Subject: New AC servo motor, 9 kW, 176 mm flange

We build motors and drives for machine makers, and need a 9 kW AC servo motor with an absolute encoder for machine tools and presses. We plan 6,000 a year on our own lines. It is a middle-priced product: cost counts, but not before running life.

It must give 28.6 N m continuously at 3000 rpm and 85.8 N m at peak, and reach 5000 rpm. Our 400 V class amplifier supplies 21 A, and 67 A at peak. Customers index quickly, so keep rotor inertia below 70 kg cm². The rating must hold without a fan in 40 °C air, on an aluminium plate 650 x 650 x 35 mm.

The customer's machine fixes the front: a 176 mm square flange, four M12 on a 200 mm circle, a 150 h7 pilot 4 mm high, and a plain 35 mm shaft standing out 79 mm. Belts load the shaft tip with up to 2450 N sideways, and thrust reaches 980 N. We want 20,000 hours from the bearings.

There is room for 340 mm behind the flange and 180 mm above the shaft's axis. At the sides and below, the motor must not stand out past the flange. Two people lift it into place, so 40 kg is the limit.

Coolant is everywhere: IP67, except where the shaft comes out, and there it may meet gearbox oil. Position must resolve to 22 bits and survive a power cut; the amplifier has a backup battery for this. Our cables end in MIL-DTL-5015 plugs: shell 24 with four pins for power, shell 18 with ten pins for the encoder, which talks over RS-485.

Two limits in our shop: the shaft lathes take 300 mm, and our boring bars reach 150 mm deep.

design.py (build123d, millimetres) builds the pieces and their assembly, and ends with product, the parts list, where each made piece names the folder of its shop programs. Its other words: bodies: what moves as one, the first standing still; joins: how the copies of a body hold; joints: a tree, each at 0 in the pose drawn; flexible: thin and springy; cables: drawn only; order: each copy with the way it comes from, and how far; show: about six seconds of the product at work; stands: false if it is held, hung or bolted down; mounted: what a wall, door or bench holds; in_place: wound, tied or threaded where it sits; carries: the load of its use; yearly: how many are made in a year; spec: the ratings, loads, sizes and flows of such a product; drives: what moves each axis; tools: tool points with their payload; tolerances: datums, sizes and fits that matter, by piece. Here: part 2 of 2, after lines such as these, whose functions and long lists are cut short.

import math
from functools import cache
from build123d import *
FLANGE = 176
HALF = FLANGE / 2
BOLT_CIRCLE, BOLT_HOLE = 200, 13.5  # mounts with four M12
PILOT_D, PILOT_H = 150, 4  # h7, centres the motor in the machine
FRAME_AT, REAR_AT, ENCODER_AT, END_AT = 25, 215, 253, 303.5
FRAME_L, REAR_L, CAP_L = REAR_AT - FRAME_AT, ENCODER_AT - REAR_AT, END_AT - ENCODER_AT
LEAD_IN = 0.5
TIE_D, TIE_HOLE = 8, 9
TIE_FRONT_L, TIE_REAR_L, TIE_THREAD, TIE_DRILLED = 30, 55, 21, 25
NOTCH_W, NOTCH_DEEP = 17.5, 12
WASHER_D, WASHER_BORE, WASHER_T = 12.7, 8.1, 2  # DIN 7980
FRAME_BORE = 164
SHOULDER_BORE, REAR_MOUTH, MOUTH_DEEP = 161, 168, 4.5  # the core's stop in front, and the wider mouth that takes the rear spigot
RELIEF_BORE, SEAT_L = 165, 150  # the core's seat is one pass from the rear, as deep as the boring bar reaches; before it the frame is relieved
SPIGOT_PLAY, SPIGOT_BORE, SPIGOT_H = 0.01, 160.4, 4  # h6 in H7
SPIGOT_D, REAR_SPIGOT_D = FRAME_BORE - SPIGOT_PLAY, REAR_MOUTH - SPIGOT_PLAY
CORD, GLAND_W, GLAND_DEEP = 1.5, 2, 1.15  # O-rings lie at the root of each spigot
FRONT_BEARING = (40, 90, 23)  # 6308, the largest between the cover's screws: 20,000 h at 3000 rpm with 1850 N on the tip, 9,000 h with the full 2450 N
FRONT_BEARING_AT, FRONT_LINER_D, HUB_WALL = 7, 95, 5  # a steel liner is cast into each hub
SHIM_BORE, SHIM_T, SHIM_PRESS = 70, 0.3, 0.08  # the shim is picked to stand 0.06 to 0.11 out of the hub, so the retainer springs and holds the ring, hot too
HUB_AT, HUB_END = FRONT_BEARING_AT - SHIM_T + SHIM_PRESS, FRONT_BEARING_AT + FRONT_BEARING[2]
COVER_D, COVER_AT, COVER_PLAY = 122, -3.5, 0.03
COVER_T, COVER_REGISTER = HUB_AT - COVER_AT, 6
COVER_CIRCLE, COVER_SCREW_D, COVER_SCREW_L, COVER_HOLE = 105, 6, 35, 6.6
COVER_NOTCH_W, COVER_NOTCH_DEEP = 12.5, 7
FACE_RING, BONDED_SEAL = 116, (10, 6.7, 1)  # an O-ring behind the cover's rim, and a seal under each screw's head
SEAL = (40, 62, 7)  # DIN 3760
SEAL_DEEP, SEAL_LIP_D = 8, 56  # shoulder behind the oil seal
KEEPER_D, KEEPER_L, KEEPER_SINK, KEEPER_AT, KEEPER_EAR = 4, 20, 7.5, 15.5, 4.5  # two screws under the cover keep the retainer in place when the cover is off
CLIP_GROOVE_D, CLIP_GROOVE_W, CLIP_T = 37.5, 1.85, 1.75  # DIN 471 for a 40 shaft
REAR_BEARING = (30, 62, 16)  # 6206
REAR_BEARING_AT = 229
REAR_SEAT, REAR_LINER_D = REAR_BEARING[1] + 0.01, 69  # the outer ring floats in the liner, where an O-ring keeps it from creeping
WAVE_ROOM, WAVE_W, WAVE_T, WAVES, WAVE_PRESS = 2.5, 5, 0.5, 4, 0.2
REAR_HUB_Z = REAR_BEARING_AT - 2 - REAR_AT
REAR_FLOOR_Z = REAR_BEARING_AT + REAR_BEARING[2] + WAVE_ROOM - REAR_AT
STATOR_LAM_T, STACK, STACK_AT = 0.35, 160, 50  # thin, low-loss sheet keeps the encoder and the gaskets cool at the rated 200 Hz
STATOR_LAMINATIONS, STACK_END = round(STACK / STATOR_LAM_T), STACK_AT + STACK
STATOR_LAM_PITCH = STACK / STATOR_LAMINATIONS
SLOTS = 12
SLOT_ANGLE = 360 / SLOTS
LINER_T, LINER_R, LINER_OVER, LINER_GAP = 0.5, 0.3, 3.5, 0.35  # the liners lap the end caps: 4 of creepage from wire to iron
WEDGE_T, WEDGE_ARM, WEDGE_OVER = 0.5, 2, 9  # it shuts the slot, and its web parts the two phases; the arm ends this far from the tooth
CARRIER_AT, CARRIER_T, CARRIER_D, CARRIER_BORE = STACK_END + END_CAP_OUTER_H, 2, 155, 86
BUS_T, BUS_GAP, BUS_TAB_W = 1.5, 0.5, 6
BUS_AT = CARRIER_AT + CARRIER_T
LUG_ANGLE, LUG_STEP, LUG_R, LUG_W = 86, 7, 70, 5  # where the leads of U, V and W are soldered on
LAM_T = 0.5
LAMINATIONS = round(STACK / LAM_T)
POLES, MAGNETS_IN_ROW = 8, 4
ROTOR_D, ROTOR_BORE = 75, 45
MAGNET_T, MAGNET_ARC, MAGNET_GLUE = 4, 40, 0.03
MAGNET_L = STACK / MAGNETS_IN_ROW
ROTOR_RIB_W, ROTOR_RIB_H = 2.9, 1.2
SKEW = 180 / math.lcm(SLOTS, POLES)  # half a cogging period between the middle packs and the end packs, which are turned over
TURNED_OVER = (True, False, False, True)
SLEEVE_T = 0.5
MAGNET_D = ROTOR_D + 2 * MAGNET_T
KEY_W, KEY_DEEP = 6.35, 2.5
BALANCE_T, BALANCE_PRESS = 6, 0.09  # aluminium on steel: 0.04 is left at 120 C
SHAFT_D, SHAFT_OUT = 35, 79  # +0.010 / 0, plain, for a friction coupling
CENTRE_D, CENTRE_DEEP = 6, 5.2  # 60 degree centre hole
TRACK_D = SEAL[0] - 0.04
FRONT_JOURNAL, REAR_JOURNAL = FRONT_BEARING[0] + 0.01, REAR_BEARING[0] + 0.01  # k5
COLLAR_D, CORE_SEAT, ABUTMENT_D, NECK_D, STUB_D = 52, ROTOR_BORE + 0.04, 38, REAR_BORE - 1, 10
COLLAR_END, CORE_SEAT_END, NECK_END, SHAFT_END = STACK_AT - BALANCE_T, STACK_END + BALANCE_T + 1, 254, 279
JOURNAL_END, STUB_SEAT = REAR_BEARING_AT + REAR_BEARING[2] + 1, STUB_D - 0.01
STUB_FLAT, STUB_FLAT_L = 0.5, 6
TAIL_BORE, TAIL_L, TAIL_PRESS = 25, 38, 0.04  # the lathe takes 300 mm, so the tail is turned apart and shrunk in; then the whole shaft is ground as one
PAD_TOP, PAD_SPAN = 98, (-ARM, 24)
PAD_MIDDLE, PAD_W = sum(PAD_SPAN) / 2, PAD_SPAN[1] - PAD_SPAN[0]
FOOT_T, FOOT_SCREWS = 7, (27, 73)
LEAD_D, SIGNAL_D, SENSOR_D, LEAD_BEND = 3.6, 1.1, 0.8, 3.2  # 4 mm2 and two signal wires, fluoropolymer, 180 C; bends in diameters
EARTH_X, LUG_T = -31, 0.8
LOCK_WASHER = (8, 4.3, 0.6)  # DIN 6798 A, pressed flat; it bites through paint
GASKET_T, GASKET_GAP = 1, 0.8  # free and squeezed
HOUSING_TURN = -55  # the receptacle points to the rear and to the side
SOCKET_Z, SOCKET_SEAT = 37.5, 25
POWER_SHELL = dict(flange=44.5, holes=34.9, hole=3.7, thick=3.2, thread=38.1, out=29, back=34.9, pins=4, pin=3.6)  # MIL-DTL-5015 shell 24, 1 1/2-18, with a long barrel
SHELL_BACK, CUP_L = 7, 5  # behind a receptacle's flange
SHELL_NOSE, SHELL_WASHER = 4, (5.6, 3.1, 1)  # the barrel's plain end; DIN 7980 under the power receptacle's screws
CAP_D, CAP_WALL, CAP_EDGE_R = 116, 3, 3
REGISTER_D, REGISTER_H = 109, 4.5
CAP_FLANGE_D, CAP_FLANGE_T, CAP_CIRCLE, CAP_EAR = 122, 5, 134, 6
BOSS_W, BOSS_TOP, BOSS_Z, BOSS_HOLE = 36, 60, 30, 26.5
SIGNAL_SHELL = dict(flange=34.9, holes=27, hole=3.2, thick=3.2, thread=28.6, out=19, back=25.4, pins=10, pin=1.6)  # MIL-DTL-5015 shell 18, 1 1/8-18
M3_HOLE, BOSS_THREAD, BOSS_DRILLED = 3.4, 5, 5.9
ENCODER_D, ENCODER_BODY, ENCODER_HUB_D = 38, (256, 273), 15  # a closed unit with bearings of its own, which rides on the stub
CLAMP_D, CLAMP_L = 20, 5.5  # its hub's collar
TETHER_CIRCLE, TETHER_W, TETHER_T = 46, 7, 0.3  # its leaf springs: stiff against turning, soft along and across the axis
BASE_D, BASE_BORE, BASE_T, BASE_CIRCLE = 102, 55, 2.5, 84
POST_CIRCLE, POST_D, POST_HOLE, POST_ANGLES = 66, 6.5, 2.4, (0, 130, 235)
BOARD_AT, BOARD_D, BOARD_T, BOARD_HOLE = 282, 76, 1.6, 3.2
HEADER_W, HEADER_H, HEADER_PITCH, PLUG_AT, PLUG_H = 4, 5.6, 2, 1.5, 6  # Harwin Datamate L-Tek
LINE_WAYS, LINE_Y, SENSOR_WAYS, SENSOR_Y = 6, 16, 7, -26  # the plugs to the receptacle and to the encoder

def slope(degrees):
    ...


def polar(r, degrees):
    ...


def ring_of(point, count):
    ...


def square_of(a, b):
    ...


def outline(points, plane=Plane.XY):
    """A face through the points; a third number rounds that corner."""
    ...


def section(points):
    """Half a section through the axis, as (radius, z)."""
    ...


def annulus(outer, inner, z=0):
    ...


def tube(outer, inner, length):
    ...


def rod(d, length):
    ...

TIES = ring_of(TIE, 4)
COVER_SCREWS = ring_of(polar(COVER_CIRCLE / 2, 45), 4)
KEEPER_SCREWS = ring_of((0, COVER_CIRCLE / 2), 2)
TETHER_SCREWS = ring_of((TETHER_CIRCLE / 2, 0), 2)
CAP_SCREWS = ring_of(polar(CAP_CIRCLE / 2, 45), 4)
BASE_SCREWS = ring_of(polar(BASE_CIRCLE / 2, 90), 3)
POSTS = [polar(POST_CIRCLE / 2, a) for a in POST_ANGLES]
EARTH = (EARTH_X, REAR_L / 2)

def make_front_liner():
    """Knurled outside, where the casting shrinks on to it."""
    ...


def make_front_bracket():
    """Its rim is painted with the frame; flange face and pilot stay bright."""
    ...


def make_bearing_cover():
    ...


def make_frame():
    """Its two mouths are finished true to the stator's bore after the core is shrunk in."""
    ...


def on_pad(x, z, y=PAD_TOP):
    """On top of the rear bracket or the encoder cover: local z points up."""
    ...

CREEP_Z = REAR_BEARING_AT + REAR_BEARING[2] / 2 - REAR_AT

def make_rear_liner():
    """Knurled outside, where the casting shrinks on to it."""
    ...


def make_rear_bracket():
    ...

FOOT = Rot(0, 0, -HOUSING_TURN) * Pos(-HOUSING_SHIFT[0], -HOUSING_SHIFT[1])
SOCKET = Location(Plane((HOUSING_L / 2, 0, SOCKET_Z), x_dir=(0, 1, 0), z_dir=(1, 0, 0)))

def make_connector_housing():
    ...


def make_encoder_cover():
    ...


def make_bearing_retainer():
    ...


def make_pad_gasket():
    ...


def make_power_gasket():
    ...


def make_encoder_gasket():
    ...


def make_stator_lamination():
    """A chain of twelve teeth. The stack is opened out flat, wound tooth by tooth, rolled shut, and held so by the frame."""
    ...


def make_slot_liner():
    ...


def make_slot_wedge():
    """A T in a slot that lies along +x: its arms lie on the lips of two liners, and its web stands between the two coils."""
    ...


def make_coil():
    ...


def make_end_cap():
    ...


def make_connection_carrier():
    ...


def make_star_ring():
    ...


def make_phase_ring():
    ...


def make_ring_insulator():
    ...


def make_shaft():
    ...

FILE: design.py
def tail_profile():
    """From the end that is shrunk in, to the encoder's stub."""
    plug, collar, start, c = (TAIL_BORE + TAIL_PRESS) / 2, ABUTMENT_D / 2, CORE_SEAT_END - TAIL_L, LEAD_IN
    points = [(plug - c, start), (plug, start + 1.5), (plug, CORE_SEAT_END, c), (collar - c, CORE_SEAT_END), (collar, CORE_SEAT_END + c)]
    steps = [(ABUTMENT_D, REAR_BEARING_AT), (REAR_JOURNAL, JOURNAL_END), (NECK_D, NECK_END), (STUB_SEAT, SHAFT_END)]
    for (d, z), (smaller, _) in zip(steps, steps[1:]):
        points += [(d / 2, z - c), (d / 2 - c, z), (smaller / 2, z, 0.8)]
    return points + [(STUB_SEAT / 2, SHAFT_END - c), (STUB_SEAT / 2 - c, SHAFT_END)]


def make_shaft_tail():
    start = CORE_SEAT_END - TAIL_L
    with BuildPart() as part:
        revolve(section([(0, start + CENTRE_DEEP), (CENTRE_D / 2, start), *tail_profile(), (CENTRE_D / 2, SHAFT_END), (0, SHAFT_END - CENTRE_DEEP)]), Axis.Z)
        # a flat for the encoder hub's set screw
        with BuildSketch(Plane(on_pad(0, SHAFT_END, STUB_D / 2 - STUB_FLAT))):
            Rectangle(STUB_D, 2 * STUB_FLAT_L)
        extrude(amount=2, mode=Mode.SUBTRACT)
    return part.part


def rotor_outline():
    """Round, with a low rib between each two magnets; the poles stand half the skew off the key."""
    with BuildSketch() as sketch:
        Circle(ROTOR_D / 2)
        with PolarLocations(ROTOR_D / 2, POLES, 180 / POLES + SKEW / 2):
            Rectangle(2 * ROTOR_RIB_H, ROTOR_RIB_W)
    return sketch.sketch.face()


def rotor_bore():
    with BuildSketch() as sketch:
        Circle(ROTOR_BORE / 2)
        with Locations((0, ROTOR_BORE / 2)):
            Rectangle(KEY_W - 0.1, 2 * KEY_DEEP - 0.6, mode=Mode.SUBTRACT)
    return sketch.sketch.face()


def make_rotor_lamination():
    with BuildPart() as part:
        with BuildSketch():
            add(rotor_outline())
            add(rotor_bore(), mode=Mode.SUBTRACT)
        extrude(amount=LAM_T)
    return part.part


def balance_ring_profile():
    r, bore, c = MAGNET_D / 2, (CORE_SEAT - BALANCE_PRESS) / 2, LEAD_IN
    return [(bore + c, 0), (r - c, 0), (r, c), (r, BALANCE_T - c), (r - c, BALANCE_T), (bore + c, BALANCE_T), (bore, BALANCE_T - c), (bore, c)]


def make_balance_ring():
    with BuildPart() as part:
        revolve(section(balance_ring_profile()), Axis.Z)
    return part.part


def make_magnet():
    inner, outer = ROTOR_D / 2 + MAGNET_GLUE, MAGNET_D / 2
    with BuildPart() as part:
        with BuildSketch():
            add(annulus(2 * outer, 2 * inner))
            Polygon((0, 0), polar(2 * outer, -MAGNET_ARC / 2), polar(2 * outer, MAGNET_ARC / 2), align=None, mode=Mode.INTERSECT)
        extrude(amount=MAGNET_L)
    return part.part


def make_rotor_sleeve():
    return tube(MAGNET_D + 2 * SLEEVE_T, MAGNET_D, STACK + BALANCE_T)


# ---------------------------------------------------------------- encoder

def make_encoder_body():
    """Case, optics and electronics, with the two leaf springs that tie it to the bracket."""
    front, rear, foot = ENCODER_BODY[0] - ENCODER_AT, ENCODER_BODY[1] - ENCODER_AT, TETHER_CIRCLE / 2 + TETHER_W / 2
    r, bore, riser = ENCODER_D / 2, ENCODER_HUB_D / 2 + 0.05, ENCODER_D / 2 - 2
    with BuildPart() as part:
        revolve(section([(bore, front), (r, front), (r, rear, 1), (bore, rear)]), Axis.Z)
        leaf = [(riser, front), (riser, 0), (foot, 0), (foot, TETHER_T), (riser + TETHER_T, TETHER_T), (riser + TETHER_T, front)]
        for side in (1, -1):
            extrude(section([(side * x, z) for x, z in leaf]), TETHER_W / 2, both=True)
        with Locations(*TETHER_SCREWS):
            Hole(M3_HOLE / 2)
    return part.part


SET_SCREW_Z = SHAFT_END - CLAMP_L / 2 - ENCODER_AT


def make_encoder_hub():
    """Its hollow shaft, which seats on the shoulder of the motor's."""
    front, rear, bore = NECK_END - ENCODER_AT, SHAFT_END - ENCODER_AT, STUB_D / 2
    r, collar = ENCODER_HUB_D / 2, CLAMP_D / 2
    with BuildPart() as part:
        revolve(section([(bore + 1, front), (r, front), (r, rear - CLAMP_L), (collar, rear - CLAMP_L), (collar, rear), (bore, rear), (bore, front + 1)]), Axis.Z)
        with BuildSketch(Plane(on_pad(0, SET_SCREW_Z, 0))):
            Circle(3 / 2)
        extrude(amount=CLAMP_D, mode=Mode.SUBTRACT)
    return part.part


def make_encoder_base():
    """A ring inside the cover's register; its posts keep the board off the warm bracket."""
    top, r, bore = BOARD_AT - ENCODER_AT, BASE_D / 2, BASE_BORE / 2
    with BuildPart() as part:
        revolve(section([(bore, 0), (r, 0), (r - 0.05, BASE_T), (bore + 0.05, BASE_T)]), Axis.Z)
        # three posts for the board, cored from below
        with Locations(*[(x, y, top / 2) for x, y in POSTS]):
            Cone(POST_D / 2 + 0.5, POST_D / 2, top)
        with Locations(*[(x, y, top - 5) for x, y in POSTS]):
            Cone(POST_HOLE / 2 - 0.1, POST_HOLE / 2, 10, mode=Mode.SUBTRACT)
        with Locations(*POSTS):
            Cone(2, 1.7, top - 12, align=(Align.CENTER, Align.CENTER, Align.MIN), mode=Mode.SUBTRACT)
        with Locations(*BASE_SCREWS):
            Hole(M3_HOLE / 2)
    return part.part


def make_encoder_board():
    with BuildPart() as part:
        with BuildSketch():
            Circle(BOARD_D / 2)
            with Locations(*POSTS):
                Circle(BOARD_HOLE / 2, mode=Mode.SUBTRACT)
        extrude(amount=BOARD_T)
    return part.part


def block(x, y, z):
    with BuildPart() as part:
        Box(x, y, z, align=(Align.CENTER, Align.CENTER, Align.MIN))
    return part.part


def plug_outline(ways, play=0.0):
    """Two cut corners key it."""
    x, y, c = (ways + 0.75) * HEADER_PITCH / 2 - play, HEADER_W / 2 - 0.5 - play, 0.75
    return outline([(-x, y), (-x, c - y), (c - x, -y), (x - c, -y), (x, c - y), (x, y)])


def make_header(ways):
    with BuildPart() as part:
        add(block((ways + 2) * HEADER_PITCH, HEADER_W, HEADER_H))
        extrude(Pos(0, 0, PLUG_AT) * plug_outline(ways), HEADER_H, mode=Mode.SUBTRACT)
    return part.part


def make_plug(ways):
    with BuildPart() as part:
        extrude(plug_outline(ways, -0.01), PLUG_H)
    return part.part


# ---------------------------------------------------------------- standard parts

def cap_screw(d, length):
    head, key = {3: (5.5, 2.5), 4: (7, 3), 6: (10, 5), 8: (13, 6)}[d]
    with BuildPart() as part:
        revolve(section([(0, -length), (d / 2, -length), (d / 2, 0), (head / 2, 0), (head / 2, 0.9 * d), (head / 2 - 0.1 * d, d), (0, d)]), Axis.Z)
        with BuildSketch(Plane.XY.offset(d)):
            RegularPolygon(key / 2, 6, major_radius=False)
        extrude(amount=-0.55 * d, mode=Mode.SUBTRACT)
    return part.part


def pan_screw(d, length):
    head, high = {2.9: (5.6, 2.4), 3: (5.6, 2.4), 4: (8, 3.1)}[d]
    with BuildPart() as part:
        revolve(section([(0, -length), (d / 2, -length), (d / 2, 0), (head / 2, 0), (head / 2, high, 0.55 * high), (0, high)]), Axis.Z)
        with BuildSketch(Plane.XY.offset(high)):
            Rectangle(d, d / 5)
            Rectangle(d / 5, d)
        extrude(amount=-high / 2, mode=Mode.SUBTRACT)
    return part.part


def make_set_screw():
    with BuildPart() as part:
        add(rod(3, -5))
        with BuildSketch():
            RegularPolygon(0.75, 6, major_radius=False)
        extrude(amount=-2, mode=Mode.SUBTRACT)
    return part.part


def o_ring(bore):
    with BuildPart() as part:
        Torus((bore + CORD) / 2, CORD / 2)
    return part.part


def bearing_rings(bore, outside, width):
    """The inner ring, and the outer ring with its balls and shields."""
    a, b, rise = bore / 2, outside / 2, (outside - bore) / 2
    split_r, land, c, ball = a + 0.3 * rise, b - 0.22 * rise, 0.06 * rise, 0.3 * rise
    with BuildSketch(Plane.XZ) as track:
        add(outline([(a, 0, c), (split_r, 0), (split_r, width), (a, width, c)]))
        with Locations(((a + b) / 2, width / 2)):
            Circle(ball + 0.01, mode=Mode.SUBTRACT)
    with BuildSketch(Plane.XZ) as balls:
        add(outline([(split_r + 0.05, 0.6), (land, 0.6), (land, 0), (b, 0, c), (b, width, c), (land, width), (land, width - 0.6), (split_r + 0.05, width - 0.6)]))
        with Locations(((a + b) / 2, width / 2)):
            Circle(ball)
    with BuildPart() as inner:
        revolve(track.sketch, Axis.Z)
    with BuildPart() as outer:
        revolve(balls.sketch, Axis.Z)
    return inner.part, outer.part


def make_oil_seal():
    """Its open side and garter spring face the driven machine's oil."""
    a, b, w = SEAL[0] / 2 - 0.1, SEAL[1] / 2, SEAL[2]
    with BuildPart() as part:
        revolve(section([(b - 0.4, 0), (b, 0.4), (b, w - 0.5), (b - 0.5, w), (a + 0.5, w), (a + 1.4, w - 2), (a, 2), (a + 1, 0.8), (a + 3.4, 0.8, 0.8),
                         (a + 3.4, w - 2, 0.8), (b - 2.2, w - 2, 0.8), (b - 2.2, 0)]), Axis.Z)
    return part.part


def make_circlip():
    r = CLIP_GROOVE_D / 2
    with BuildPart() as part:
        with BuildSketch():
            with Locations((0, -1)):
                Circle(r + 3.4)
            with Locations((-4.2, r + 2.4), (4.2, r + 2.4)):
                Circle(3)
                Circle(1.25, mode=Mode.SUBTRACT)
            Circle(r, mode=Mode.SUBTRACT)
            Rectangle(2.6, 2 * r, align=(Align.CENTER, Align.MIN), mode=Mode.SUBTRACT)
        extrude(amount=CLIP_T)
    return part.part


def make_wave_spring():
    """Drawn a little higher than its room."""
    outer, height = REAR_BEARING[1] / 2 - 0.5, WAVE_ROOM + WAVE_PRESS - WAVE_T
    rim = lambda r: Edge.make_spline([Vector(*polar(r, a), height * (1 - math.cos(math.radians(WAVES * a))) / 2) for a in range(0, 360, 9)], periodic=True)
    with BuildPart() as part:
        add(Solid.extrude(Face.make_surface_from_curves(rim(outer), rim(outer - WAVE_W)), (0, 0, WAVE_T)))
    return part.part


def contacts(shell):
    r = shell["thread"] / 2
    return ring_of(polar(0.42 * r, 45), 4) if shell["pins"] == 4 else ring_of((0.52 * r, 0), 8) + ring_of((0.18 * r, 0), 2)


def receptacle(shell):
    """A box-mount receptacle on z = 0: threaded barrel with its key, pins, and their wire ends behind."""
    r, t, top, pitch = shell["thread"] / 2, shell["thick"], shell["thick"] + shell["out"], 25.4 / 18
    crests = [top - SHELL_NOSE - 1 - k * pitch for k in range(int((shell["out"] - SHELL_NOSE - 4) / pitch))][::-1]
    thread = [p for z in crests for p in ((r - 0.75, z - pitch / 2), (r, z - 0.15), (r, z + 0.15))]
    nose = [(r - 1.2, top - SHELL_NOSE), (r - 1.2, top - SHELL_NOSE + 1), (r - 0.4, top - SHELL_NOSE + 1.4), (r - 0.4, top - 0.8), (r - 1.2, top)]
    with BuildPart() as part:
        with BuildSketch():
            RectangleRounded(shell["flange"], shell["flange"], 4)
            with Locations(*square_of(shell["holes"], shell["holes"])):
                Circle(shell["hole"] / 2, mode=Mode.SUBTRACT)
        extrude(amount=t)
        revolve(section([(0, -SHELL_BACK), (shell["back"] / 2, -SHELL_BACK), (shell["back"] / 2, t), (r - 0.75, t), *thread, *nose, (r - 2.6, top),
                         (r - 2.6, top - 15), (0, top - 15)]), Axis.Z)
        with Locations((0, r - 3, top - 15)):
            add(block(2.4, 2, 14))
        with Locations(*[(x, y, -SHELL_BACK - CUP_L) for x, y in contacts(shell)]):
            add(rod(shell["pin"], SHELL_BACK + CUP_L + top - 4))
    return part.part


def make_earth_lug():
    with BuildPart() as part:
        with BuildSketch():
            Circle(4)
            Rectangle(7.5, 4.4, align=(Align.MIN, Align.CENTER))
            Circle(2.15, mode=Mode.SUBTRACT)
        extrude(amount=LUG_T)
        with Locations((6.5, 0, 0)):
            add(rod(4.4, 7))
    return part.part


# ---------------------------------------------------------------- places

def at(x, turn=0, flip=False):
    """On the motor's axis, x behind the flange face; flipped, its z points to the front."""
    return Location(Plane((x, 0, HALF), x_dir=(0, 1, 0), z_dir=(1, 0, 0))) * Rot(0, 0, turn) * Rot(180 * flip, 0, 0)


def around(x, places, flip=False):
    return [at(x) * Pos(p) * Rot(180 * flip, 0, 0) for p in places]


def world(place, point=(0, 0, 0)):
    return [round(v, 2) for v in (place * Pos(point)).position]


FOOT_PLACE = Pos(REAR_AT + REAR_L / 2, PAD_MIDDLE, HALF + PAD_TOP + GASKET_GAP)
HOUSING_PLACE = FOOT_PLACE * FOOT.inverse()
POWER_PLACE = HOUSING_PLACE * SOCKET * Pos(0, 0, GASKET_GAP)
SIGNAL_PLACE = at(ENCODER_AT) * on_pad(0, BOSS_Z, BOSS_TOP + GASKET_GAP)
EARTH_PLACE = at(REAR_AT) * on_pad(*EARTH)
LINE_PLACE, SENSOR_PLACE = [at(BOARD_AT + BOARD_T) * Pos(0, y) for y in (LINE_Y, SENSOR_Y)]
SQUEEZE = Pos(0, 0, -(GASKET_T + GASKET_GAP) / 2)
TEETH = [SLOT_ANGLE * k for k in range(SLOTS)]
PACK_SHEETS = LAMINATIONS // MAGNETS_IN_ROW
MAGNET_PLACES = [(STACK_AT + k * MAGNET_L, 360 * p / POLES + (-SKEW if over else SKEW) / 2) for k, over in enumerate(TURNED_OVER) for p in range(POLES)]


def rotor_sheet_place(k):
    """A sheet that is turned over keeps its tab in the keyway."""
    over = TURNED_OVER[k // PACK_SHEETS]
    return at(STACK_AT + (k + over) * LAM_T, 180 * over, over)


if __name__ == "__main__":
    stator_lamination, rotor_lamination, magnet = make_stator_lamination(), make_rotor_lamination(), make_magnet()
    liner, wedge, end_cap, coil = make_slot_liner(), make_slot_wedge(), make_end_cap(), make_coil()
    phase_ring, insulator, balance_ring = make_phase_ring(), make_ring_insulator(), make_balance_ring()
    front_inner, front_outer = bearing_rings(*FRONT_BEARING)
    rear_inner, rear_outer = bearing_rings(*REAR_BEARING)
    washer, lock_washer, bonded_seal = tube(WASHER_D, WASHER_BORE, WASHER_T), tube(*LOCK_WASHER), tube(*BONDED_SEAL)
    front_screw, rear_screw, face_screw = cap_screw(TIE_D, TIE_FRONT_L), cap_screw(TIE_D, TIE_REAR_L), cap_screw(COVER_SCREW_D, COVER_SCREW_L)
    foot_screw, cover_screw, long_pan, m3_pan, board_screw = cap_screw(4, 16), cap_screw(4, 12), pan_screw(3, 12), pan_screw(3, 8), pan_screw(2.9, 9.5)
    keeper_screw, tether_screw, shell_washer = cap_screw(KEEPER_D, KEEPER_L), pan_screw(3, 6), tube(*SHELL_WASHER)
    feet = [FOOT_PLACE * Pos(x, y, FOOT_T) for x, y in square_of(*FOOT_SCREWS)]
    shell_corners = [POWER_PLACE * Pos(x, y, POWER_SHELL["thick"]) for x, y in square_of(*[POWER_SHELL["holes"]] * 2)]

    assembly = Compound(children=[
        at(FRAME_AT) * make_frame(),  # Frame-1
        at(0) * make_front_bracket(),  # Front bracket-1
        at(0) * make_front_liner(),  # Front liner-1
        at(COVER_AT) * make_bearing_cover(),  # Bearing cover-1
        at(COVER_AT + SEAL_DEEP - SEAL[2]) * make_oil_seal(),  # Oil seal-1
        at(HUB_AT - SHIM_PRESS / 2) * tube(FRONT_BEARING[1] - 0.2, SHIM_BORE, SHIM_T),  # Bearing shim-1
        at(FRONT_BEARING_AT) * front_outer,  # Front bearing outer ring-1
        at(FRONT_BEARING_AT) * front_inner,  # Front bearing inner ring-1
        at(HUB_END) * make_bearing_retainer(),  # Bearing retainer-1
        *[p * keeper_screw for p in around(KEEPER_AT, KEEPER_SCREWS, True)],  # Retainer screw
        at(HUB_AT - GLAND_DEEP / 2) * o_ring(FACE_RING),  # Face O-ring-1
        *[p * bonded_seal for p in around(COVER_AT + COVER_NOTCH_DEEP, COVER_SCREWS, True)],  # Bonded seal
        *[p * face_screw for p in around(COVER_AT + COVER_NOTCH_DEEP - BONDED_SEAL[2], COVER_SCREWS, True)],  # Face screw
        *[p * washer for p in around(NOTCH_DEEP, TIES, True) + around(ENCODER_AT, TIES)],  # Spring washer
        *[p * front_screw for p in around(NOTCH_DEEP - WASHER_T, TIES, True)],  # Front screw
        *[p * rear_screw for p in around(ENCODER_AT + WASHER_T, TIES)],  # Rear screw
        at(FRAME_AT + GLAND_DEEP / 2) * o_ring(FRAME_BORE),  # Front O-ring-1
        at(REAR_AT - GLAND_DEEP / 2) * o_ring(REAR_MOUTH),  # Rear O-ring-1
        at(REAR_AT) * make_rear_bracket(),  # Rear bracket-1
        at(REAR_AT) * make_rear_liner(),  # Rear liner-1
        at(REAR_AT + CREEP_Z) * o_ring(REAR_BEARING[1]),  # Liner O-ring-1
        at(REAR_BEARING_AT) * rear_outer,  # Rear bearing outer ring-1
        at(REAR_BEARING_AT) * rear_inner,  # Rear bearing inner ring-1
        at(REAR_BEARING_AT + REAR_BEARING[2] - WAVE_PRESS) * make_wave_spring(),  # Wave spring-1
        *[at(STACK_AT + k * STATOR_LAM_PITCH) * stator_lamination for k in range(STATOR_LAMINATIONS)],  # Stator lamination
        *[at(x, a, x > STACK_AT) * liner for x in (STACK_AT - LINER_OVER, STACK_END + LINER_OVER) for a in TEETH],  # Slot liner
        *[at(STACK_AT - WEDGE_OVER, a + SLOT_ANGLE / 2) * wedge for a in TEETH],  # Slot wedge
        *[at(x, a, x == STACK_AT) * end_cap for x in (STACK_AT, STACK_END) for a in TEETH],  # End cap
        *[at(STACK_AT, a) * coil for a in TEETH],  # Stator coil
        at(CARRIER_AT) * make_connection_carrier(),  # Connection carrier-1
        at(BUS_AT) * make_star_ring(),  # Star ring-1
        *[at(BUS_AT + k * (BUS_T + BUS_GAP), k * SLOT_ANGLE) * phase_ring for k in range(3)],  # Phase ring
        *[at(BUS_AT + BUS_T + k * (BUS_T + BUS_GAP)) * insulator for k in range(2)],  # Ring insulator
        at(0) * make_shaft(),  # Shaft-1
        at(0) * make_shaft_tail(),  # Shaft tail-1
        at(FRONT_BEARING_AT - CLIP_T) * make_circlip(),  # Circlip-1
        *[at(x) * balance_ring for x in (COLLAR_END, STACK_END)],  # Balance ring
        *[rotor_sheet_place(k) * rotor_lamination for k in range(LAMINATIONS)],  # Rotor lamination
        *[at(x, a) * magnet for x, a in MAGNET_PLACES],  # Rotor magnet
        at(STACK_AT - BALANCE_T / 2) * make_rotor_sleeve(),  # Rotor sleeve-1
        FOOT_PLACE * SQUEEZE * make_pad_gasket(),  # Pad gasket-1
        HOUSING_PLACE * make_connector_housing(),  # Connector housing-1
        *[p * lock_washer for p in (*feet, EARTH_PLACE * Pos(0, 0, LUG_T))],  # Lock washer
        *[p * Pos(0, 0, LOCK_WASHER[2]) * foot_screw for p in feet],  # Foot screw
        POWER_PLACE * SQUEEZE * make_power_gasket(),  # Power gasket-1
        POWER_PLACE * receptacle(POWER_SHELL),  # Power receptacle-1
        *[p * shell_washer for p in shell_corners],  # Power receptacle washer
        *[p * Pos(0, 0, SHELL_WASHER[2]) * long_pan for p in shell_corners],  # Power receptacle screw
        EARTH_PLACE * make_earth_lug(),  # Earth lug-1
        EARTH_PLACE * Pos(0, 0, LUG_T + LOCK_WASHER[2]) * cap_screw(4, 8),  # Earth screw-1
        at(ENCODER_AT) * make_encoder_base(),  # Encoder base-1
        *[p * m3_pan for p in around(ENCODER_AT + BASE_T, BASE_SCREWS)],  # Base screw
        at(ENCODER_AT) * make_encoder_body(),  # Encoder body-1
        at(ENCODER_AT) * make_encoder_hub(),  # Encoder hub-1
        at(ENCODER_AT) * on_pad(0, SET_SCREW_Z, STUB_D / 2 - STUB_FLAT + 5) * make_set_screw(),  # Hub set screw-1
        *[p * tether_screw for p in around(ENCODER_AT + TETHER_T, TETHER_SCREWS)],  # Tether screw
        at(BOARD_AT) * make_encoder_board(),  # Encoder board-1
        LINE_PLACE * make_header(LINE_WAYS),  # Board header-1
        LINE_PLACE * Pos(0, 0, PLUG_AT) * make_plug(LINE_WAYS),  # Encoder plug-1
        SENSOR_PLACE * make_header(SENSOR_WAYS),  # Sensor header-1
        SENSOR_PLACE * Pos(0, 0, PLUG_AT) * make_plug(SENSOR_WAYS),  # Sensor plug-1
        *[p * board_screw for p in around(BOARD_AT + BOARD_T, POSTS)],  # Board screw
        at(ENCODER_AT + GLAND_DEEP / 2) * o_ring(REGISTER_D),  # Cover O-ring-1
        at(ENCODER_AT) * make_encoder_cover(),  # Encoder cover-1
        *[p * cover_screw for p in around(ENCODER_AT + CAP_FLANGE_T, CAP_SCREWS)],  # Cover screw
        SIGNAL_PLACE * SQUEEZE * make_encoder_gasket(),  # Encoder gasket-1
        SIGNAL_PLACE * receptacle(SIGNAL_SHELL),  # Encoder receptacle-1
        *[SIGNAL_PLACE * Pos(x, y, SIGNAL_SHELL["thick"]) * m3_pan for x, y in square_of(*[SIGNAL_SHELL["holes"]] * 2)],  # Encoder receptacle screw
    ])


# ---------------------------------------------------------------- product

def copies(name, count, first=1):
    return [f"{name}-{k}" for k in range(first, first + count)]


def made(material, finish, folder):
    return {"folder": folder, "material": material, "finish": finish}


def put(names, way, travel):
    return {"put": [names] if isinstance(names, str) else names, "from": list(way), "travel": travel}


def with_washer(screws, washers, way, travel):
    """Each screw gets its washer aside, and the two go in together."""
    pairs = [{"group": f"{screw} with washer", "steps": [{"put": [screw]}, put(washer, [-v for v in way], travel)]} for screw, washer in zip(screws, washers)]
    return [*pairs, *[put("@" + pair["group"], way, travel) for pair in pairs]]


FRONT, REAR, UP = (-1, 0, 0), (1, 0, 0), (0, 0, 1)
ALONG_SOCKET = (*polar(1, HOUSING_TURN), 0)
STATOR_SHEETS, ROTOR_SHEETS = copies("Stator lamination", STATOR_LAMINATIONS), copies("Rotor lamination", LAMINATIONS)
OVER_RELIEF = math.ceil((REAR_AT - SEAT_L - STACK_AT) / STATOR_LAM_PITCH)
LINERS, WEDGES = copies("Slot liner", 2 * SLOTS), copies("Slot wedge", SLOTS)
COILS, MAGNETS = copies("Stator coil", SLOTS), copies("Rotor magnet", POLES * MAGNETS_IN_ROW)
BLACK, BLACK_STEEL = "#1b1d22 paint", "blackened steel"


def lead(d, colour, *corners):
    """A wire along these corners, each rounded to its bending radius."""
    points, r = [Vector(*p) for p in corners], LEAD_BEND * d
    through = [(points[0], points[1] - points[0])]
    for before, corner, after in zip(points, points[1:], points[2:]):
        come, go = (corner - before).normalized(), (after - corner).normalized()
        run = r * slope(come.get_angle(go) / 2)
        middle = corner + (go - come).normalized() * (math.hypot(r, run) - r)
        through += [(corner - come * run, come), (middle, come + go), (corner + go * run, go)]
    through.append((points[-1], points[-1] - points[-2]))
    return {"d": d, "finish": f"{colour} plastic", "through": [["stator", *[[round(v, 2) for v in w] for w in (p, way.normalized())]] for p, way in through]}


def through_hood(bow, turn, pin):
    """A lead bows back in the hood, so that the receptacle comes 45 out while its contacts are clicked in or released; the earth goes taut last."""
    y, z = contacts(POWER_SHELL)[pin]
    return world(HOUSING_PLACE, bow), world(HOUSING_PLACE, (turn, y, SOCKET_Z + z)), world(POWER_PLACE, (y, z, -SHELL_BACK - CUP_L))


def phase_lead(phase, colour, rise, *way):
    place = at(BUS_AT + BUS_T + phase * (BUS_T + BUS_GAP) + LEAD_D / 2)
    return lead(LEAD_D, colour, *[world(place, polar(r, LUG_ANGLE + phase * LUG_STEP)) for r in (LUG_R, rise)], *through_hood(*way))


def signal_lead(way, pin, colour):
    """A loop behind the board lets the cover come 100 off, to reach the plug."""
    y, x, r = HEADER_PITCH * (way - (LINE_WAYS - 1) / 2), END_AT - CAP_WALL - 3, LINE_Y
    end = world(SIGNAL_PLACE, (*contacts(SIGNAL_SHELL)[pin], -SHELL_BACK - CUP_L))
    return lead(SIGNAL_D, colour, world(LINE_PLACE, (y, 0, PLUG_AT + PLUG_H)), (x, y, HALF + r), (x, y, HALF - r + y), (x, 2 * r - y, HALF - r + y),
                (x, 2 * r - y, HALF + 2 * r - y), (*end[:2], end[2] - 7), end)


def sensor_lead(way, colour):
    """From the encoder's side, round the board's edge, into its plug."""
    y, low = HEADER_PITCH * (way - (SENSOR_WAYS - 1) / 2), HALF - BOARD_D / 2 - 4
    start, end = (ENCODER_BODY[1] - 5, y / 2, HALF - math.sqrt(ENCODER_D ** 2 - y ** 2) / 2), world(SENSOR_PLACE, (y, 0, PLUG_AT + PLUG_H))
    return lead(SENSOR_D, colour, start, (start[0], y, low), (end[0] + 4, y, low), (end[0] + 4, y, end[2]), end)


def fit(d, z, size, **more):
    return {"at": [0, d / 2, z], "size": size, **more}


def level(d, z, place):
    return {"at": [0, d / 2, z], "place": place}


def drawing(face, register, *features):
    """Datum A is a face and B a register, each as (diameter, z)."""
    return {"general": "ISO 2768-mK", "datums": [[0, d / 2, z] for d, z in (face, register)], "features": list(features)}


ENCODER = "hollow-shaft absolute encoder 38 x 10, own sealed bearings, leaf tether, 22 bits, 50 arcsec, turns counted on a battery, BiSS, 5 V, 6000 rpm, 120 C"
GREASE = "polyurea and ester grease for -40 to 160 C"  # both bearings run near 100 C, greased for life behind steel shields

product = {
    "name": "AC servo motor 9 kW, 176 mm flange",
    "yearly": 6000,
    "pieces": {
        "Frame": made("aluminium 6063-T6", BLACK, "frame"),
        "Front bracket": made("aluminium A380", "aluminium", "front_bracket"),
        "Front liner": made("mild steel S235", "steel", "front_liner"),
        "Rear liner": made("mild steel S235", "steel", "rear_liner"),
        "Bearing cover": made("aluminium A380", "aluminium", "bearing_cover"),
        "Rear bracket": made("aluminium A380", BLACK, "rear_bracket"),
        "Connector housing": made("aluminium A380", BLACK, "connector_housing"),
        "Encoder cover": made("aluminium A380", BLACK, "encoder_cover"),
        "Bearing retainer": made("mild steel S235", "zinc steel", "bearing_retainer"),
        "Shaft": made("steel C45", "steel", "shaft"),
        "Shaft tail": made("steel C45", "steel", "shaft_tail"),
        "Balance ring": made("aluminium 6061-T6", "aluminium", "balance_ring"),
        "Stator lamination": made("electrical steel M270-35A", "steel", "stator_lamination"),
        "Rotor lamination": made("electrical steel M400-50A", "steel", "rotor_lamination"),
        "Slot liner": made("PPSU", "#efe9d8 plastic", "slot_liner"),

        "Slot wedge": made("PPSU", "#efe9d8 plastic", "slot_wedge"),
        "End cap": made("PPS-GF40", "#e3d5a6 plastic", "end_cap"),
        "Stator coil": {**made("copper", "copper", "stator_coil"), "flexible": True},
        "Connection carrier": made("PPS-GF40", "#e3d5a6 plastic", "connection_carrier"),
        "Star ring": made("copper", "copper", "star_ring"),
        "Phase ring": made("copper", "copper", "phase_ring"),
        "Ring insulator": made("silicone", "#efe9d8 plastic", "ring_insulator"),
        "Pad gasket": made("rubber NBR", "black rubber", "pad_gasket"),
        "Power gasket": made("rubber NBR", "black rubber", "power_gasket"),
        "Encoder gasket": made("rubber NBR", "black rubber", "encoder_gasket"),
        "Encoder base": made("PPS-GF40", "black plastic", "encoder_base"),
        "Encoder board": made("FR4", "green plastic", "encoder_board"),
        "Rotor magnet": {"bought": "NdFeB arc magnet N42SH, R41.5 x R37.5 x 40 deg x 40, nickel plated, rows north and south in turn", "material": "steel", "finish": "nickel", "grams": 33},
        "Rotor sleeve": {"bought": "glass-fibre banding tape 0.25 x 20, two layers", "material": "PA6-GF30", "finish": "#e6dfb8 plastic", "grams": 40},
        "Front bearing outer ring": {"bought": f"ball bearing 6308-2Z C3, 40 x 90 x 23, {GREASE}", "finish": "steel", "grams": 440},
        "Front bearing inner ring": {"bought": f"ball bearing 6308-2Z C3, 40 x 90 x 23, {GREASE}", "finish": "steel", "grams": 195},
        "Rear bearing outer ring": {"bought": f"ball bearing 6206-2Z C3, 30 x 62 x 16, {GREASE}", "finish": "steel", "grams": 135},
        "Rear bearing inner ring": {"bought": f"ball bearing 6206-2Z C3, 30 x 62 x 16, {GREASE}", "finish": "steel", "grams": 65},
        "Oil seal": {"bought": "oil seal DIN 3760 AS 40 x 62 x 7, FKM", "material": "rubber FKM", "finish": "black rubber", "grams": 20},
        "Bearing shim": {"bought": "shim DIN 988 70 x 90 x 0.3, picked to the measured depth from 0.25 to 0.5 in steps of 0.05", "finish": "steel"},
        "Circlip": {"bought": "circlip DIN 471 40 x 1.75", "material": "spring steel", "finish": BLACK_STEEL, "flexible": True},
        "Wave spring": {"bought": "wave spring washer 61 x 51 x 0.5 for a 6206, four waves, 4 free, 140 N at 2.5", "material": "spring steel", "finish": "steel", "flexible": True},
        "Front O-ring": {"bought": f"ORING {FRAME_BORE}x{CORD}", "material": "rubber FKM"},
        "Rear O-ring": {"bought": f"ORING {REAR_MOUTH}x{CORD}", "material": "rubber FKM"},
        "Face O-ring": {"bought": f"ORING {FACE_RING}x{CORD}", "material": "rubber FKM"},
        "Liner O-ring": {"bought": f"ORING {REAR_BEARING[1]}x{CORD}", "material": "rubber FKM"},
        "Cover O-ring": {"bought": f"ORING {REGISTER_D}x{CORD}", "material": "rubber FKM"},
        "Spring washer": {"bought": "spring lock washer DIN 7980 M8", "material": "spring steel", "finish": BLACK_STEEL},
        "Lock washer": {"bought": "serrated lock washer DIN 6798 A 4.3", "material": "spring steel", "finish": BLACK_STEEL},
        "Bonded seal": {"bought": "bonded sealing washer M6, 6.7 x 10 x 1, steel with an FKM lip", "finish": BLACK_STEEL},
        "Power receptacle washer": {"bought": "spring lock washer DIN 7980 M3", "material": "spring steel", "finish": "nickel"},
        "Front screw": {"bought": f"ISO4762 M{TIE_D}x{TIE_FRONT_L}", "finish": BLACK_STEEL},
        "Rear screw": {"bought": f"ISO4762 M{TIE_D}x{TIE_REAR_L}", "finish": BLACK_STEEL},
        # every screw in metal that has no lock washer goes in with medium thread locker
        "Face screw": {"bought": f"ISO4762 M{COVER_SCREW_D}x{COVER_SCREW_L}", "finish": BLACK_STEEL},
        "Retainer screw": {"bought": f"ISO4762 M{KEEPER_D}x{KEEPER_L}", "finish": BLACK_STEEL},
        "Foot screw": {"bought": "ISO4762 M4x16", "finish": BLACK_STEEL},
        "Cover screw": {"bought": "ISO4762 M4x12", "finish": BLACK_STEEL},
        "Earth screw": {"bought": "ISO4762 M4x8"},
        "Power receptacle screw": {"bought": "ISO7045 M3x12", "finish": "nickel"},
        "Encoder receptacle screw": {"bought": "ISO7045 M3x8", "finish": "nickel"},
        "Base screw": {"bought": "ISO7045 M3x8", "finish": "nickel"},
        "Tether screw": {"bought": "ISO7045 M3x6", "finish": "nickel"},
        "Board screw": {"bought": "TAPPING 2.9x9.5"},
        "Hub set screw": {"bought": "ISO4026 M3x5"},
        "Earth lug": {"bought": "ring terminal M4 for 4 mm2, tinned", "material": "copper", "finish": "tin"},
        "Power receptacle": {"bought": "receptacle MIL-DTL-5015 24-22P, long barrel, 4 crimp pins that click in from behind, 46 A, 500 V, IP67", "material": "aluminium", "finish": "nickel", "grams": 85},
        "Encoder receptacle": {"bought": "receptacle MS3102 18-1P, 10 pins, IP67", "material": "aluminium", "finish": "nickel", "grams": 35},
        "Encoder body": {"bought": ENCODER, "material": "aluminium", "finish": "aluminium", "grams": 50},
        "Encoder hub": {"bought": ENCODER, "material": "stainless steel 303", "finish": "steel", "grams": 25,
                        "threads": [{"male": False, "d": 3, "pitch": 0.5, "from": [0, CLAMP_D / 2, SET_SCREW_Z], "to": [0, STUB_D / 2, SET_SCREW_Z]}]},
        "Board header": {"bought": f"Harwin Datamate L-Tek header, {LINE_WAYS} ways, 125 C", "material": "PPS-GF40", "finish": "black plastic"},
        "Encoder plug": {"bought": f"Harwin Datamate L-Tek plug, {LINE_WAYS} ways, 125 C", "material": "PPS-GF40", "finish": "black plastic"},
        "Sensor header": {"bought": f"Harwin Datamate L-Tek header, {SENSOR_WAYS} ways, 125 C", "material": "PPS-GF40", "finish": "black plastic"},
        "Sensor plug": {"bought": f"Harwin Datamate L-Tek plug, {SENSOR_WAYS} ways, 125 C", "material": "PPS-GF40", "finish": "black plastic"},
    },
    "bodies": {
        "stator": ["Frame-1"],
        "rotor": ["Shaft-1", "Shaft tail-1", "Circlip-1", "Front bearing inner ring-1", "Rear bearing inner ring-1", *copies("Balance ring", 2), *ROTOR_SHEETS, *MAGNETS,
                  "Rotor sleeve-1", "Encoder hub-1", "Hub set screw-1"],
    },
    "joins": [
        # the sheets of each core are baked into a stack by their bonding varnish; only the bonds of those over the frame's relief are named
        *[[sheet, next_sheet, "glue"] for sheet, next_sheet in zip(STATOR_SHEETS[:OVER_RELIEF], STATOR_SHEETS[1:])],
        *[[sheet, "Frame-1", "press"] for sheet in STATOR_SHEETS[OVER_RELIEF:]],  # shrunk in
        *[[sheet, "Shaft-1", "press"] for sheet in ROTOR_SHEETS],
        *[[ring, "Shaft-1", "press"] for ring in (*copies("Balance ring", 2), "Front bearing inner ring-1", "Shaft tail-1")],
        ["Rear bearing inner ring-1", "Shaft tail-1", "press"],
        # a magnet is bonded to all the sheets under it; the middle one is named
        *[[name, ROTOR_SHEETS[(2 * (k // POLES) + 1) * LAMINATIONS // (2 * MAGNETS_IN_ROW)], "glue"] for k, name in enumerate(MAGNETS)],
        *[["Rotor sleeve-1", name, "glue"] for name in MAGNETS],
        # the wound stator is dipped in varnish, which sets turns, liners, wedges and caps together
        *[[COILS[k % SLOTS], name, "glue"] for k, name in enumerate(LINERS)],
        *[[name, LINERS[k], "glue"] for k, name in enumerate(WEDGES)],
        *[[coil_, ring, "crimp"] for k, coil_ in enumerate(COILS) for ring in ("Star ring-1", f"Phase ring-{k % 3 + 1}")],
        ["Front bracket-1", "Front liner-1", "overmould"],
        ["Rear bracket-1", "Rear liner-1", "overmould"],
        ["Oil seal-1", "Bearing cover-1", "press"],
        *[[header, "Encoder board-1", "solder"] for header in ("Board header-1", "Sensor header-1")],
        ["Encoder plug-1", "Board header-1", "press"], ["Sensor plug-1", "Sensor header-1", "press"],  # friction latches that pull apart by hand
    ],
    "joints": [{"name": "shaft", "type": "hinge", "on": "stator", "moves": "rotor", "at": [0, 0, HALF], "axis": [1, 0, 0]}],
    # All twelve coils drive all the magnets. Hot, 21 A give 30 N m and 67 A give 87 N m, with 2% of ripple; it cogs by 0.1 N m.
    # It is rated at 3000 rpm, and runs at 5000 at most with a weakened field.
    "drives": [{"joint": "shaft", "by": ["Stator coil-1", "Rotor magnet-1"], "rated": 28.6, "peak": 85.8, "speed": 5000 * 6}],
    "tools": [{"on": "Shaft-1", "at": [-SHAFT_OUT, 0, HALF], "payload_kg": 250}],
    # Supply, all from the amplifier in its own cabinet, which also has the forced stop and safe torque off:
    #   U, V, W: 400 V class, 21 A rated, 67 A peak; power receptacle, a 4 mm2 lead to each phase ring, four coils in parallel, star ring
    #   earth: power receptacle, 4 mm2 lead, its own screw in the rear bracket
    #   5 V, 0.2 A, the 3.6 V backup battery and an RS-485 pair: encoder receptacle, six wires, plug on the encoder board
    #   5 V, 0.1 A, the backup rail, and BiSS clock and data pairs: plug on the encoder board, the encoder's own seven wires
    #   3.3 V, made on the board: processor, line drivers, memory and thermistor
    "cables": [
        phase_lead(0, "red", 131, (-15, 15, 59), 13, 0), phase_lead(1, "white", 100, (-31, 11, 19), -16, 3), phase_lead(2, "black", 94, (-12, 24, 4), -12, 2),
        lead(LEAD_D, "#9acd32", world(EARTH_PLACE, (6.5, 0, 7)), world(EARTH_PLACE, (6.5, 0, 17)), *through_hood((-7, 7, 22), -12, 1)),
        *[signal_lead(way, pin, colour) for way, (pin, colour) in enumerate(((9, "red"), (6, "black"), (3, "orange"), (7, "grey"), (5, "blue"), (4, "white")))],
        *[sensor_lead(way, colour) for way, colour in enumerate(("red", "black", "orange", "green", "yellow", "blue", "white"))],
    ],
    "order": [
        {"group": "wound stator", "steps": [
            *[put(sheet, REAR, 2 * STATOR_LAM_T) for sheet in STATOR_SHEETS],
            # the stack is opened flat at its hinges for caps, liners and coils, and rolled shut before the wedges go in
            put(copies("End cap", SLOTS), FRONT, 10),
            put(copies("End cap", SLOTS, SLOTS + 1), REAR, 10),
            put(LINERS, REAR, STACK + 30),
            {"put": COILS, "in_place": "wound"},
            put(WEDGES, REAR, STACK + 30),
            *[put(name, REAR, 15) for name in ("Connection carrier-1", "Star ring-1", "Phase ring-1", "Ring insulator-1", "Phase ring-2", "Ring insulator-2", "Phase ring-3")]]},
        {"group": "bearing cover", "steps": [{"put": ["Bearing cover-1"]}, put("Oil seal-1", FRONT, 15), put("Face O-ring-1", REAR, 5)]},
        {"group": "front bracket", "steps": [{"put": ["Front liner-1"]}, put("Front bracket-1", FRONT, 35)]},  # each bracket is cast round its liner
        {"group": "rotor core", "steps": [put(sheet, REAR, 2 * LAM_T) for sheet in ROTOR_SHEETS]},
        {"group": "drive end", "steps": [
            {"put": ["Shaft-1"]},
            put("Shaft tail-1", REAR, TAIL_L + 5),
            put("Balance ring-1", REAR, 230),
            put("@rotor core", REAR, SHAFT_END - STACK_AT + 2),
            *[put(name, (0, *polar(1, angle)), 10) for name, (_, angle) in zip(MAGNETS, MAGNET_PLACES)],
            put("Balance ring-2", REAR, 65),
            {"put": ["Rotor sleeve-1"], "in_place": "wound"},
            put(["Rear bearing inner ring-1", "Rear bearing outer ring-1"], REAR, 45),
            put("Bearing retainer-1", FRONT, 120),
            put(["Front bearing inner ring-1", "Front bearing outer ring-1"], FRONT, 115),
            put("Circlip-1", FRONT, 90),
            put("@front bracket", FRONT, 115),
            put(copies("Retainer screw", 2), FRONT, 45),
            put("Bearing shim-1", FRONT, 90),  # picked by the depth from the hub's face to the outer ring, which lies on the retainer
            put("@bearing cover", FRONT, 90),
            put(copies("Bonded seal", 4), FRONT, 10),
            put(copies("Face screw", 4), FRONT, 45),
            put("Front O-ring-1", REAR, 250)]},
        {"group": "rear bracket", "steps": [{"put": ["Rear liner-1"]}, put("Rear bracket-1", REAR, 40), put("Wave spring-1", FRONT, 40), put(["Rear O-ring-1", "Liner O-ring-1"], FRONT, 40)]},
        {"group": "board", "steps": [{"put": ["Encoder board-1"]}, put(["Board header-1", "Sensor header-1"], REAR, 5)]},
        {"group": "encoder cover", "steps": [{"put": ["Encoder cover-1"]}, put("Encoder gasket-1", UP, 10), put("Encoder receptacle-1", UP, 15),
                                             put(copies("Encoder receptacle screw", 4), UP, 30)]},
        {"put": ["Frame-1"]},
        put("@wound stator", REAR, 190),
        put("@drive end", FRONT, 250),
        *with_washer(copies("Front screw", 4), copies("Spring washer", 4), FRONT, 45),
        put("@rear bracket", REAR, 65),
        *with_washer(copies("Rear screw", 4), copies("Spring washer", 4, 5), REAR, 60),
        put("Earth lug-1", UP, 10),
        *with_washer(["Earth screw-1"], ["Lock washer-5"], UP, 15),
        put("Pad gasket-1", UP, 15),
        put("Connector housing-1", UP, 20),
        *with_washer(copies("Foot screw", 4), copies("Lock washer", 4), UP, 75),
        put("Power gasket-1", ALONG_SOCKET, 30),
        put("Power receptacle-1", ALONG_SOCKET, 30),
        *with_washer(copies("Power receptacle screw", 4), copies("Power receptacle washer", 4), ALONG_SOCKET, 45),
        put("Encoder base-1", REAR, 25),
        put(copies("Base screw", 3), REAR, 35),
        put(["Encoder body-1", "Encoder hub-1"], REAR, 35),
        put(copies("Tether screw", 2), REAR, 35),
        put("Hub set screw-1", UP, 15),
        put("@board", REAR, 10),
        put(copies("Board screw", 3), REAR, 15),
        put("Sensor plug-1", REAR, 10),
        put("Encoder plug-1", REAR, 10),  # it hangs by its wires on the cover, which is held close by
        put("Cover O-ring-1", REAR, 40),
        put("@encoder cover", REAR, 45),
        put(copies("Cover screw", 4), REAR, 60),
    ],
    "show": [{"move": {"shaft": 360}, "seconds": 1.5}, {"move": {"shaft": 90}, "seconds": 1}, {"move": {"shaft": 1530}, "seconds": 2, "steady": True},
             {"move": {"shaft": 0}, "seconds": 1.5}],
    "stands": False,
    "mounted": ["Front bracket-1"],
    "carries": [{"on": ["Shaft-1"], "newtons": 2450}],
    "tolerances": {
        "Front bracket": drawing((2 * HALF - 5, FRAME_AT), (SPIGOT_D, FRAME_AT + SPIGOT_H / 2),
                                 fit(SPIGOT_D, FRAME_AT + SPIGOT_H / 2, "h6"), fit(PILOT_D, -PILOT_H / 2, "h7", position=0.04), fit(COVER_D, 0, "H8", position=0.04),
                                 level(PILOT_D + 10, 0, 0.04), level(COVER_D - 5, HUB_AT, 0.02), level(FRONT_LINER_D + HUB_WALL, HUB_END, 0.02)),
        "Front liner": drawing((FRONT_LINER_D - 2, HUB_END), (FRONT_BEARING[1], HUB_END - 10), fit(FRONT_BEARING[1], HUB_END - 10, "H6", ra=0.8)),
        "Bearing cover": drawing((FRONT_BEARING[1], COVER_T), (COVER_D - 2 * COVER_PLAY, COVER_REGISTER / 2),
                                 fit(COVER_D - 2 * COVER_PLAY, COVER_REGISTER / 2, "h7"), fit(SEAL[1], SEAL_DEEP / 2, "H8", position=0.04, ra=1.6)),
        "Frame": drawing((2 * HALF - 2, FRAME_L), (FRAME_BORE, FRAME_L / 2),
                         fit(FRAME_BORE, FRAME_L / 2, "H7", ra=1.6), fit(FRAME_BORE, MOUTH_DEEP - 1.5, "H7", position=0.04),
                         fit(REAR_MOUTH, FRAME_L - MOUTH_DEEP + 1.5, "H7", position=0.04), level(2 * HALF - 2, 0, 0.1)),
        "Rear bracket": drawing((2 * HALF - 2, 0), (REAR_SPIGOT_D, -SPIGOT_H / 2),
                                fit(REAR_SPIGOT_D, -SPIGOT_H / 2, "h6"), fit(REGISTER_D - 2 * COVER_PLAY, REAR_L + REGISTER_H / 2, "h8"),
                                level(REAR_SEAT - WAVE_W, REAR_FLOOR_Z, 0.05), level(BASE_CIRCLE - 10, REAR_L, 0.05)),
        "Rear liner": drawing((REAR_LINER_D - 3, REAR_HUB_Z), (REAR_SEAT, CREEP_Z - 4), fit(REAR_SEAT, CREEP_Z - 4, "H6", ra=0.8)),
        "Shaft": drawing((COLLAR_D - 4, HUB_END), (FRONT_JOURNAL, HUB_END - 10),
                         fit(SHAFT_D, -SHAFT_OUT / 2, [0, 0.01], position=0.02, ra=0.8), fit(FRONT_JOURNAL, HUB_END - 10, "js5", ra=0.4), fit(TRACK_D, 0, "h8", ra=0.4),
                         {"at": [0, -CORE_SEAT / 2, STACK_AT + STACK / 2], "size": "js6", "position": 0.02},
                         fit(TAIL_BORE, CORE_SEAT_END - TAIL_L / 2, "H6", position=0.05, ra=0.8), level(TAIL_BORE + 6, CORE_SEAT_END, 0.1)),
        "Shaft tail": drawing((ABUTMENT_D - 4, CORE_SEAT_END), (REAR_JOURNAL, JOURNAL_END - 8),
                              fit(TAIL_BORE + TAIL_PRESS, CORE_SEAT_END - TAIL_L / 2, "js5", ra=0.8), fit(REAR_JOURNAL, JOURNAL_END - 8, "js5", ra=0.4),
                              fit(STUB_SEAT, NECK_END + 10, "h6", position=0.015, ra=0.8), level(ABUTMENT_D - 4, REAR_BEARING_AT, 0.05), level(NECK_D - 6, NECK_END, 0.05)),
    },
    "spec": {"size": [SHAFT_OUT + END_AT, FLANGE, None], "grams": 36000, "volts": 400, "watts": 9000, "ip": 67, "rpm": 3000,
             "mates": [["Front bracket-1", f"PCD {BOLT_CIRCLE}"]],
             "loads": [{"joint": "shaft", "newton_metres": 85.8}, {"on": "Shaft-1", "newtons": 2450, "way": [0, 0, -1], "at": [-SHAFT_OUT, 0, HALF]},
                       {"on": "Shaft-1", "newtons": 980, "way": [1, 0, 0], "at": [-SHAFT_OUT, 0, HALF]}]},
}
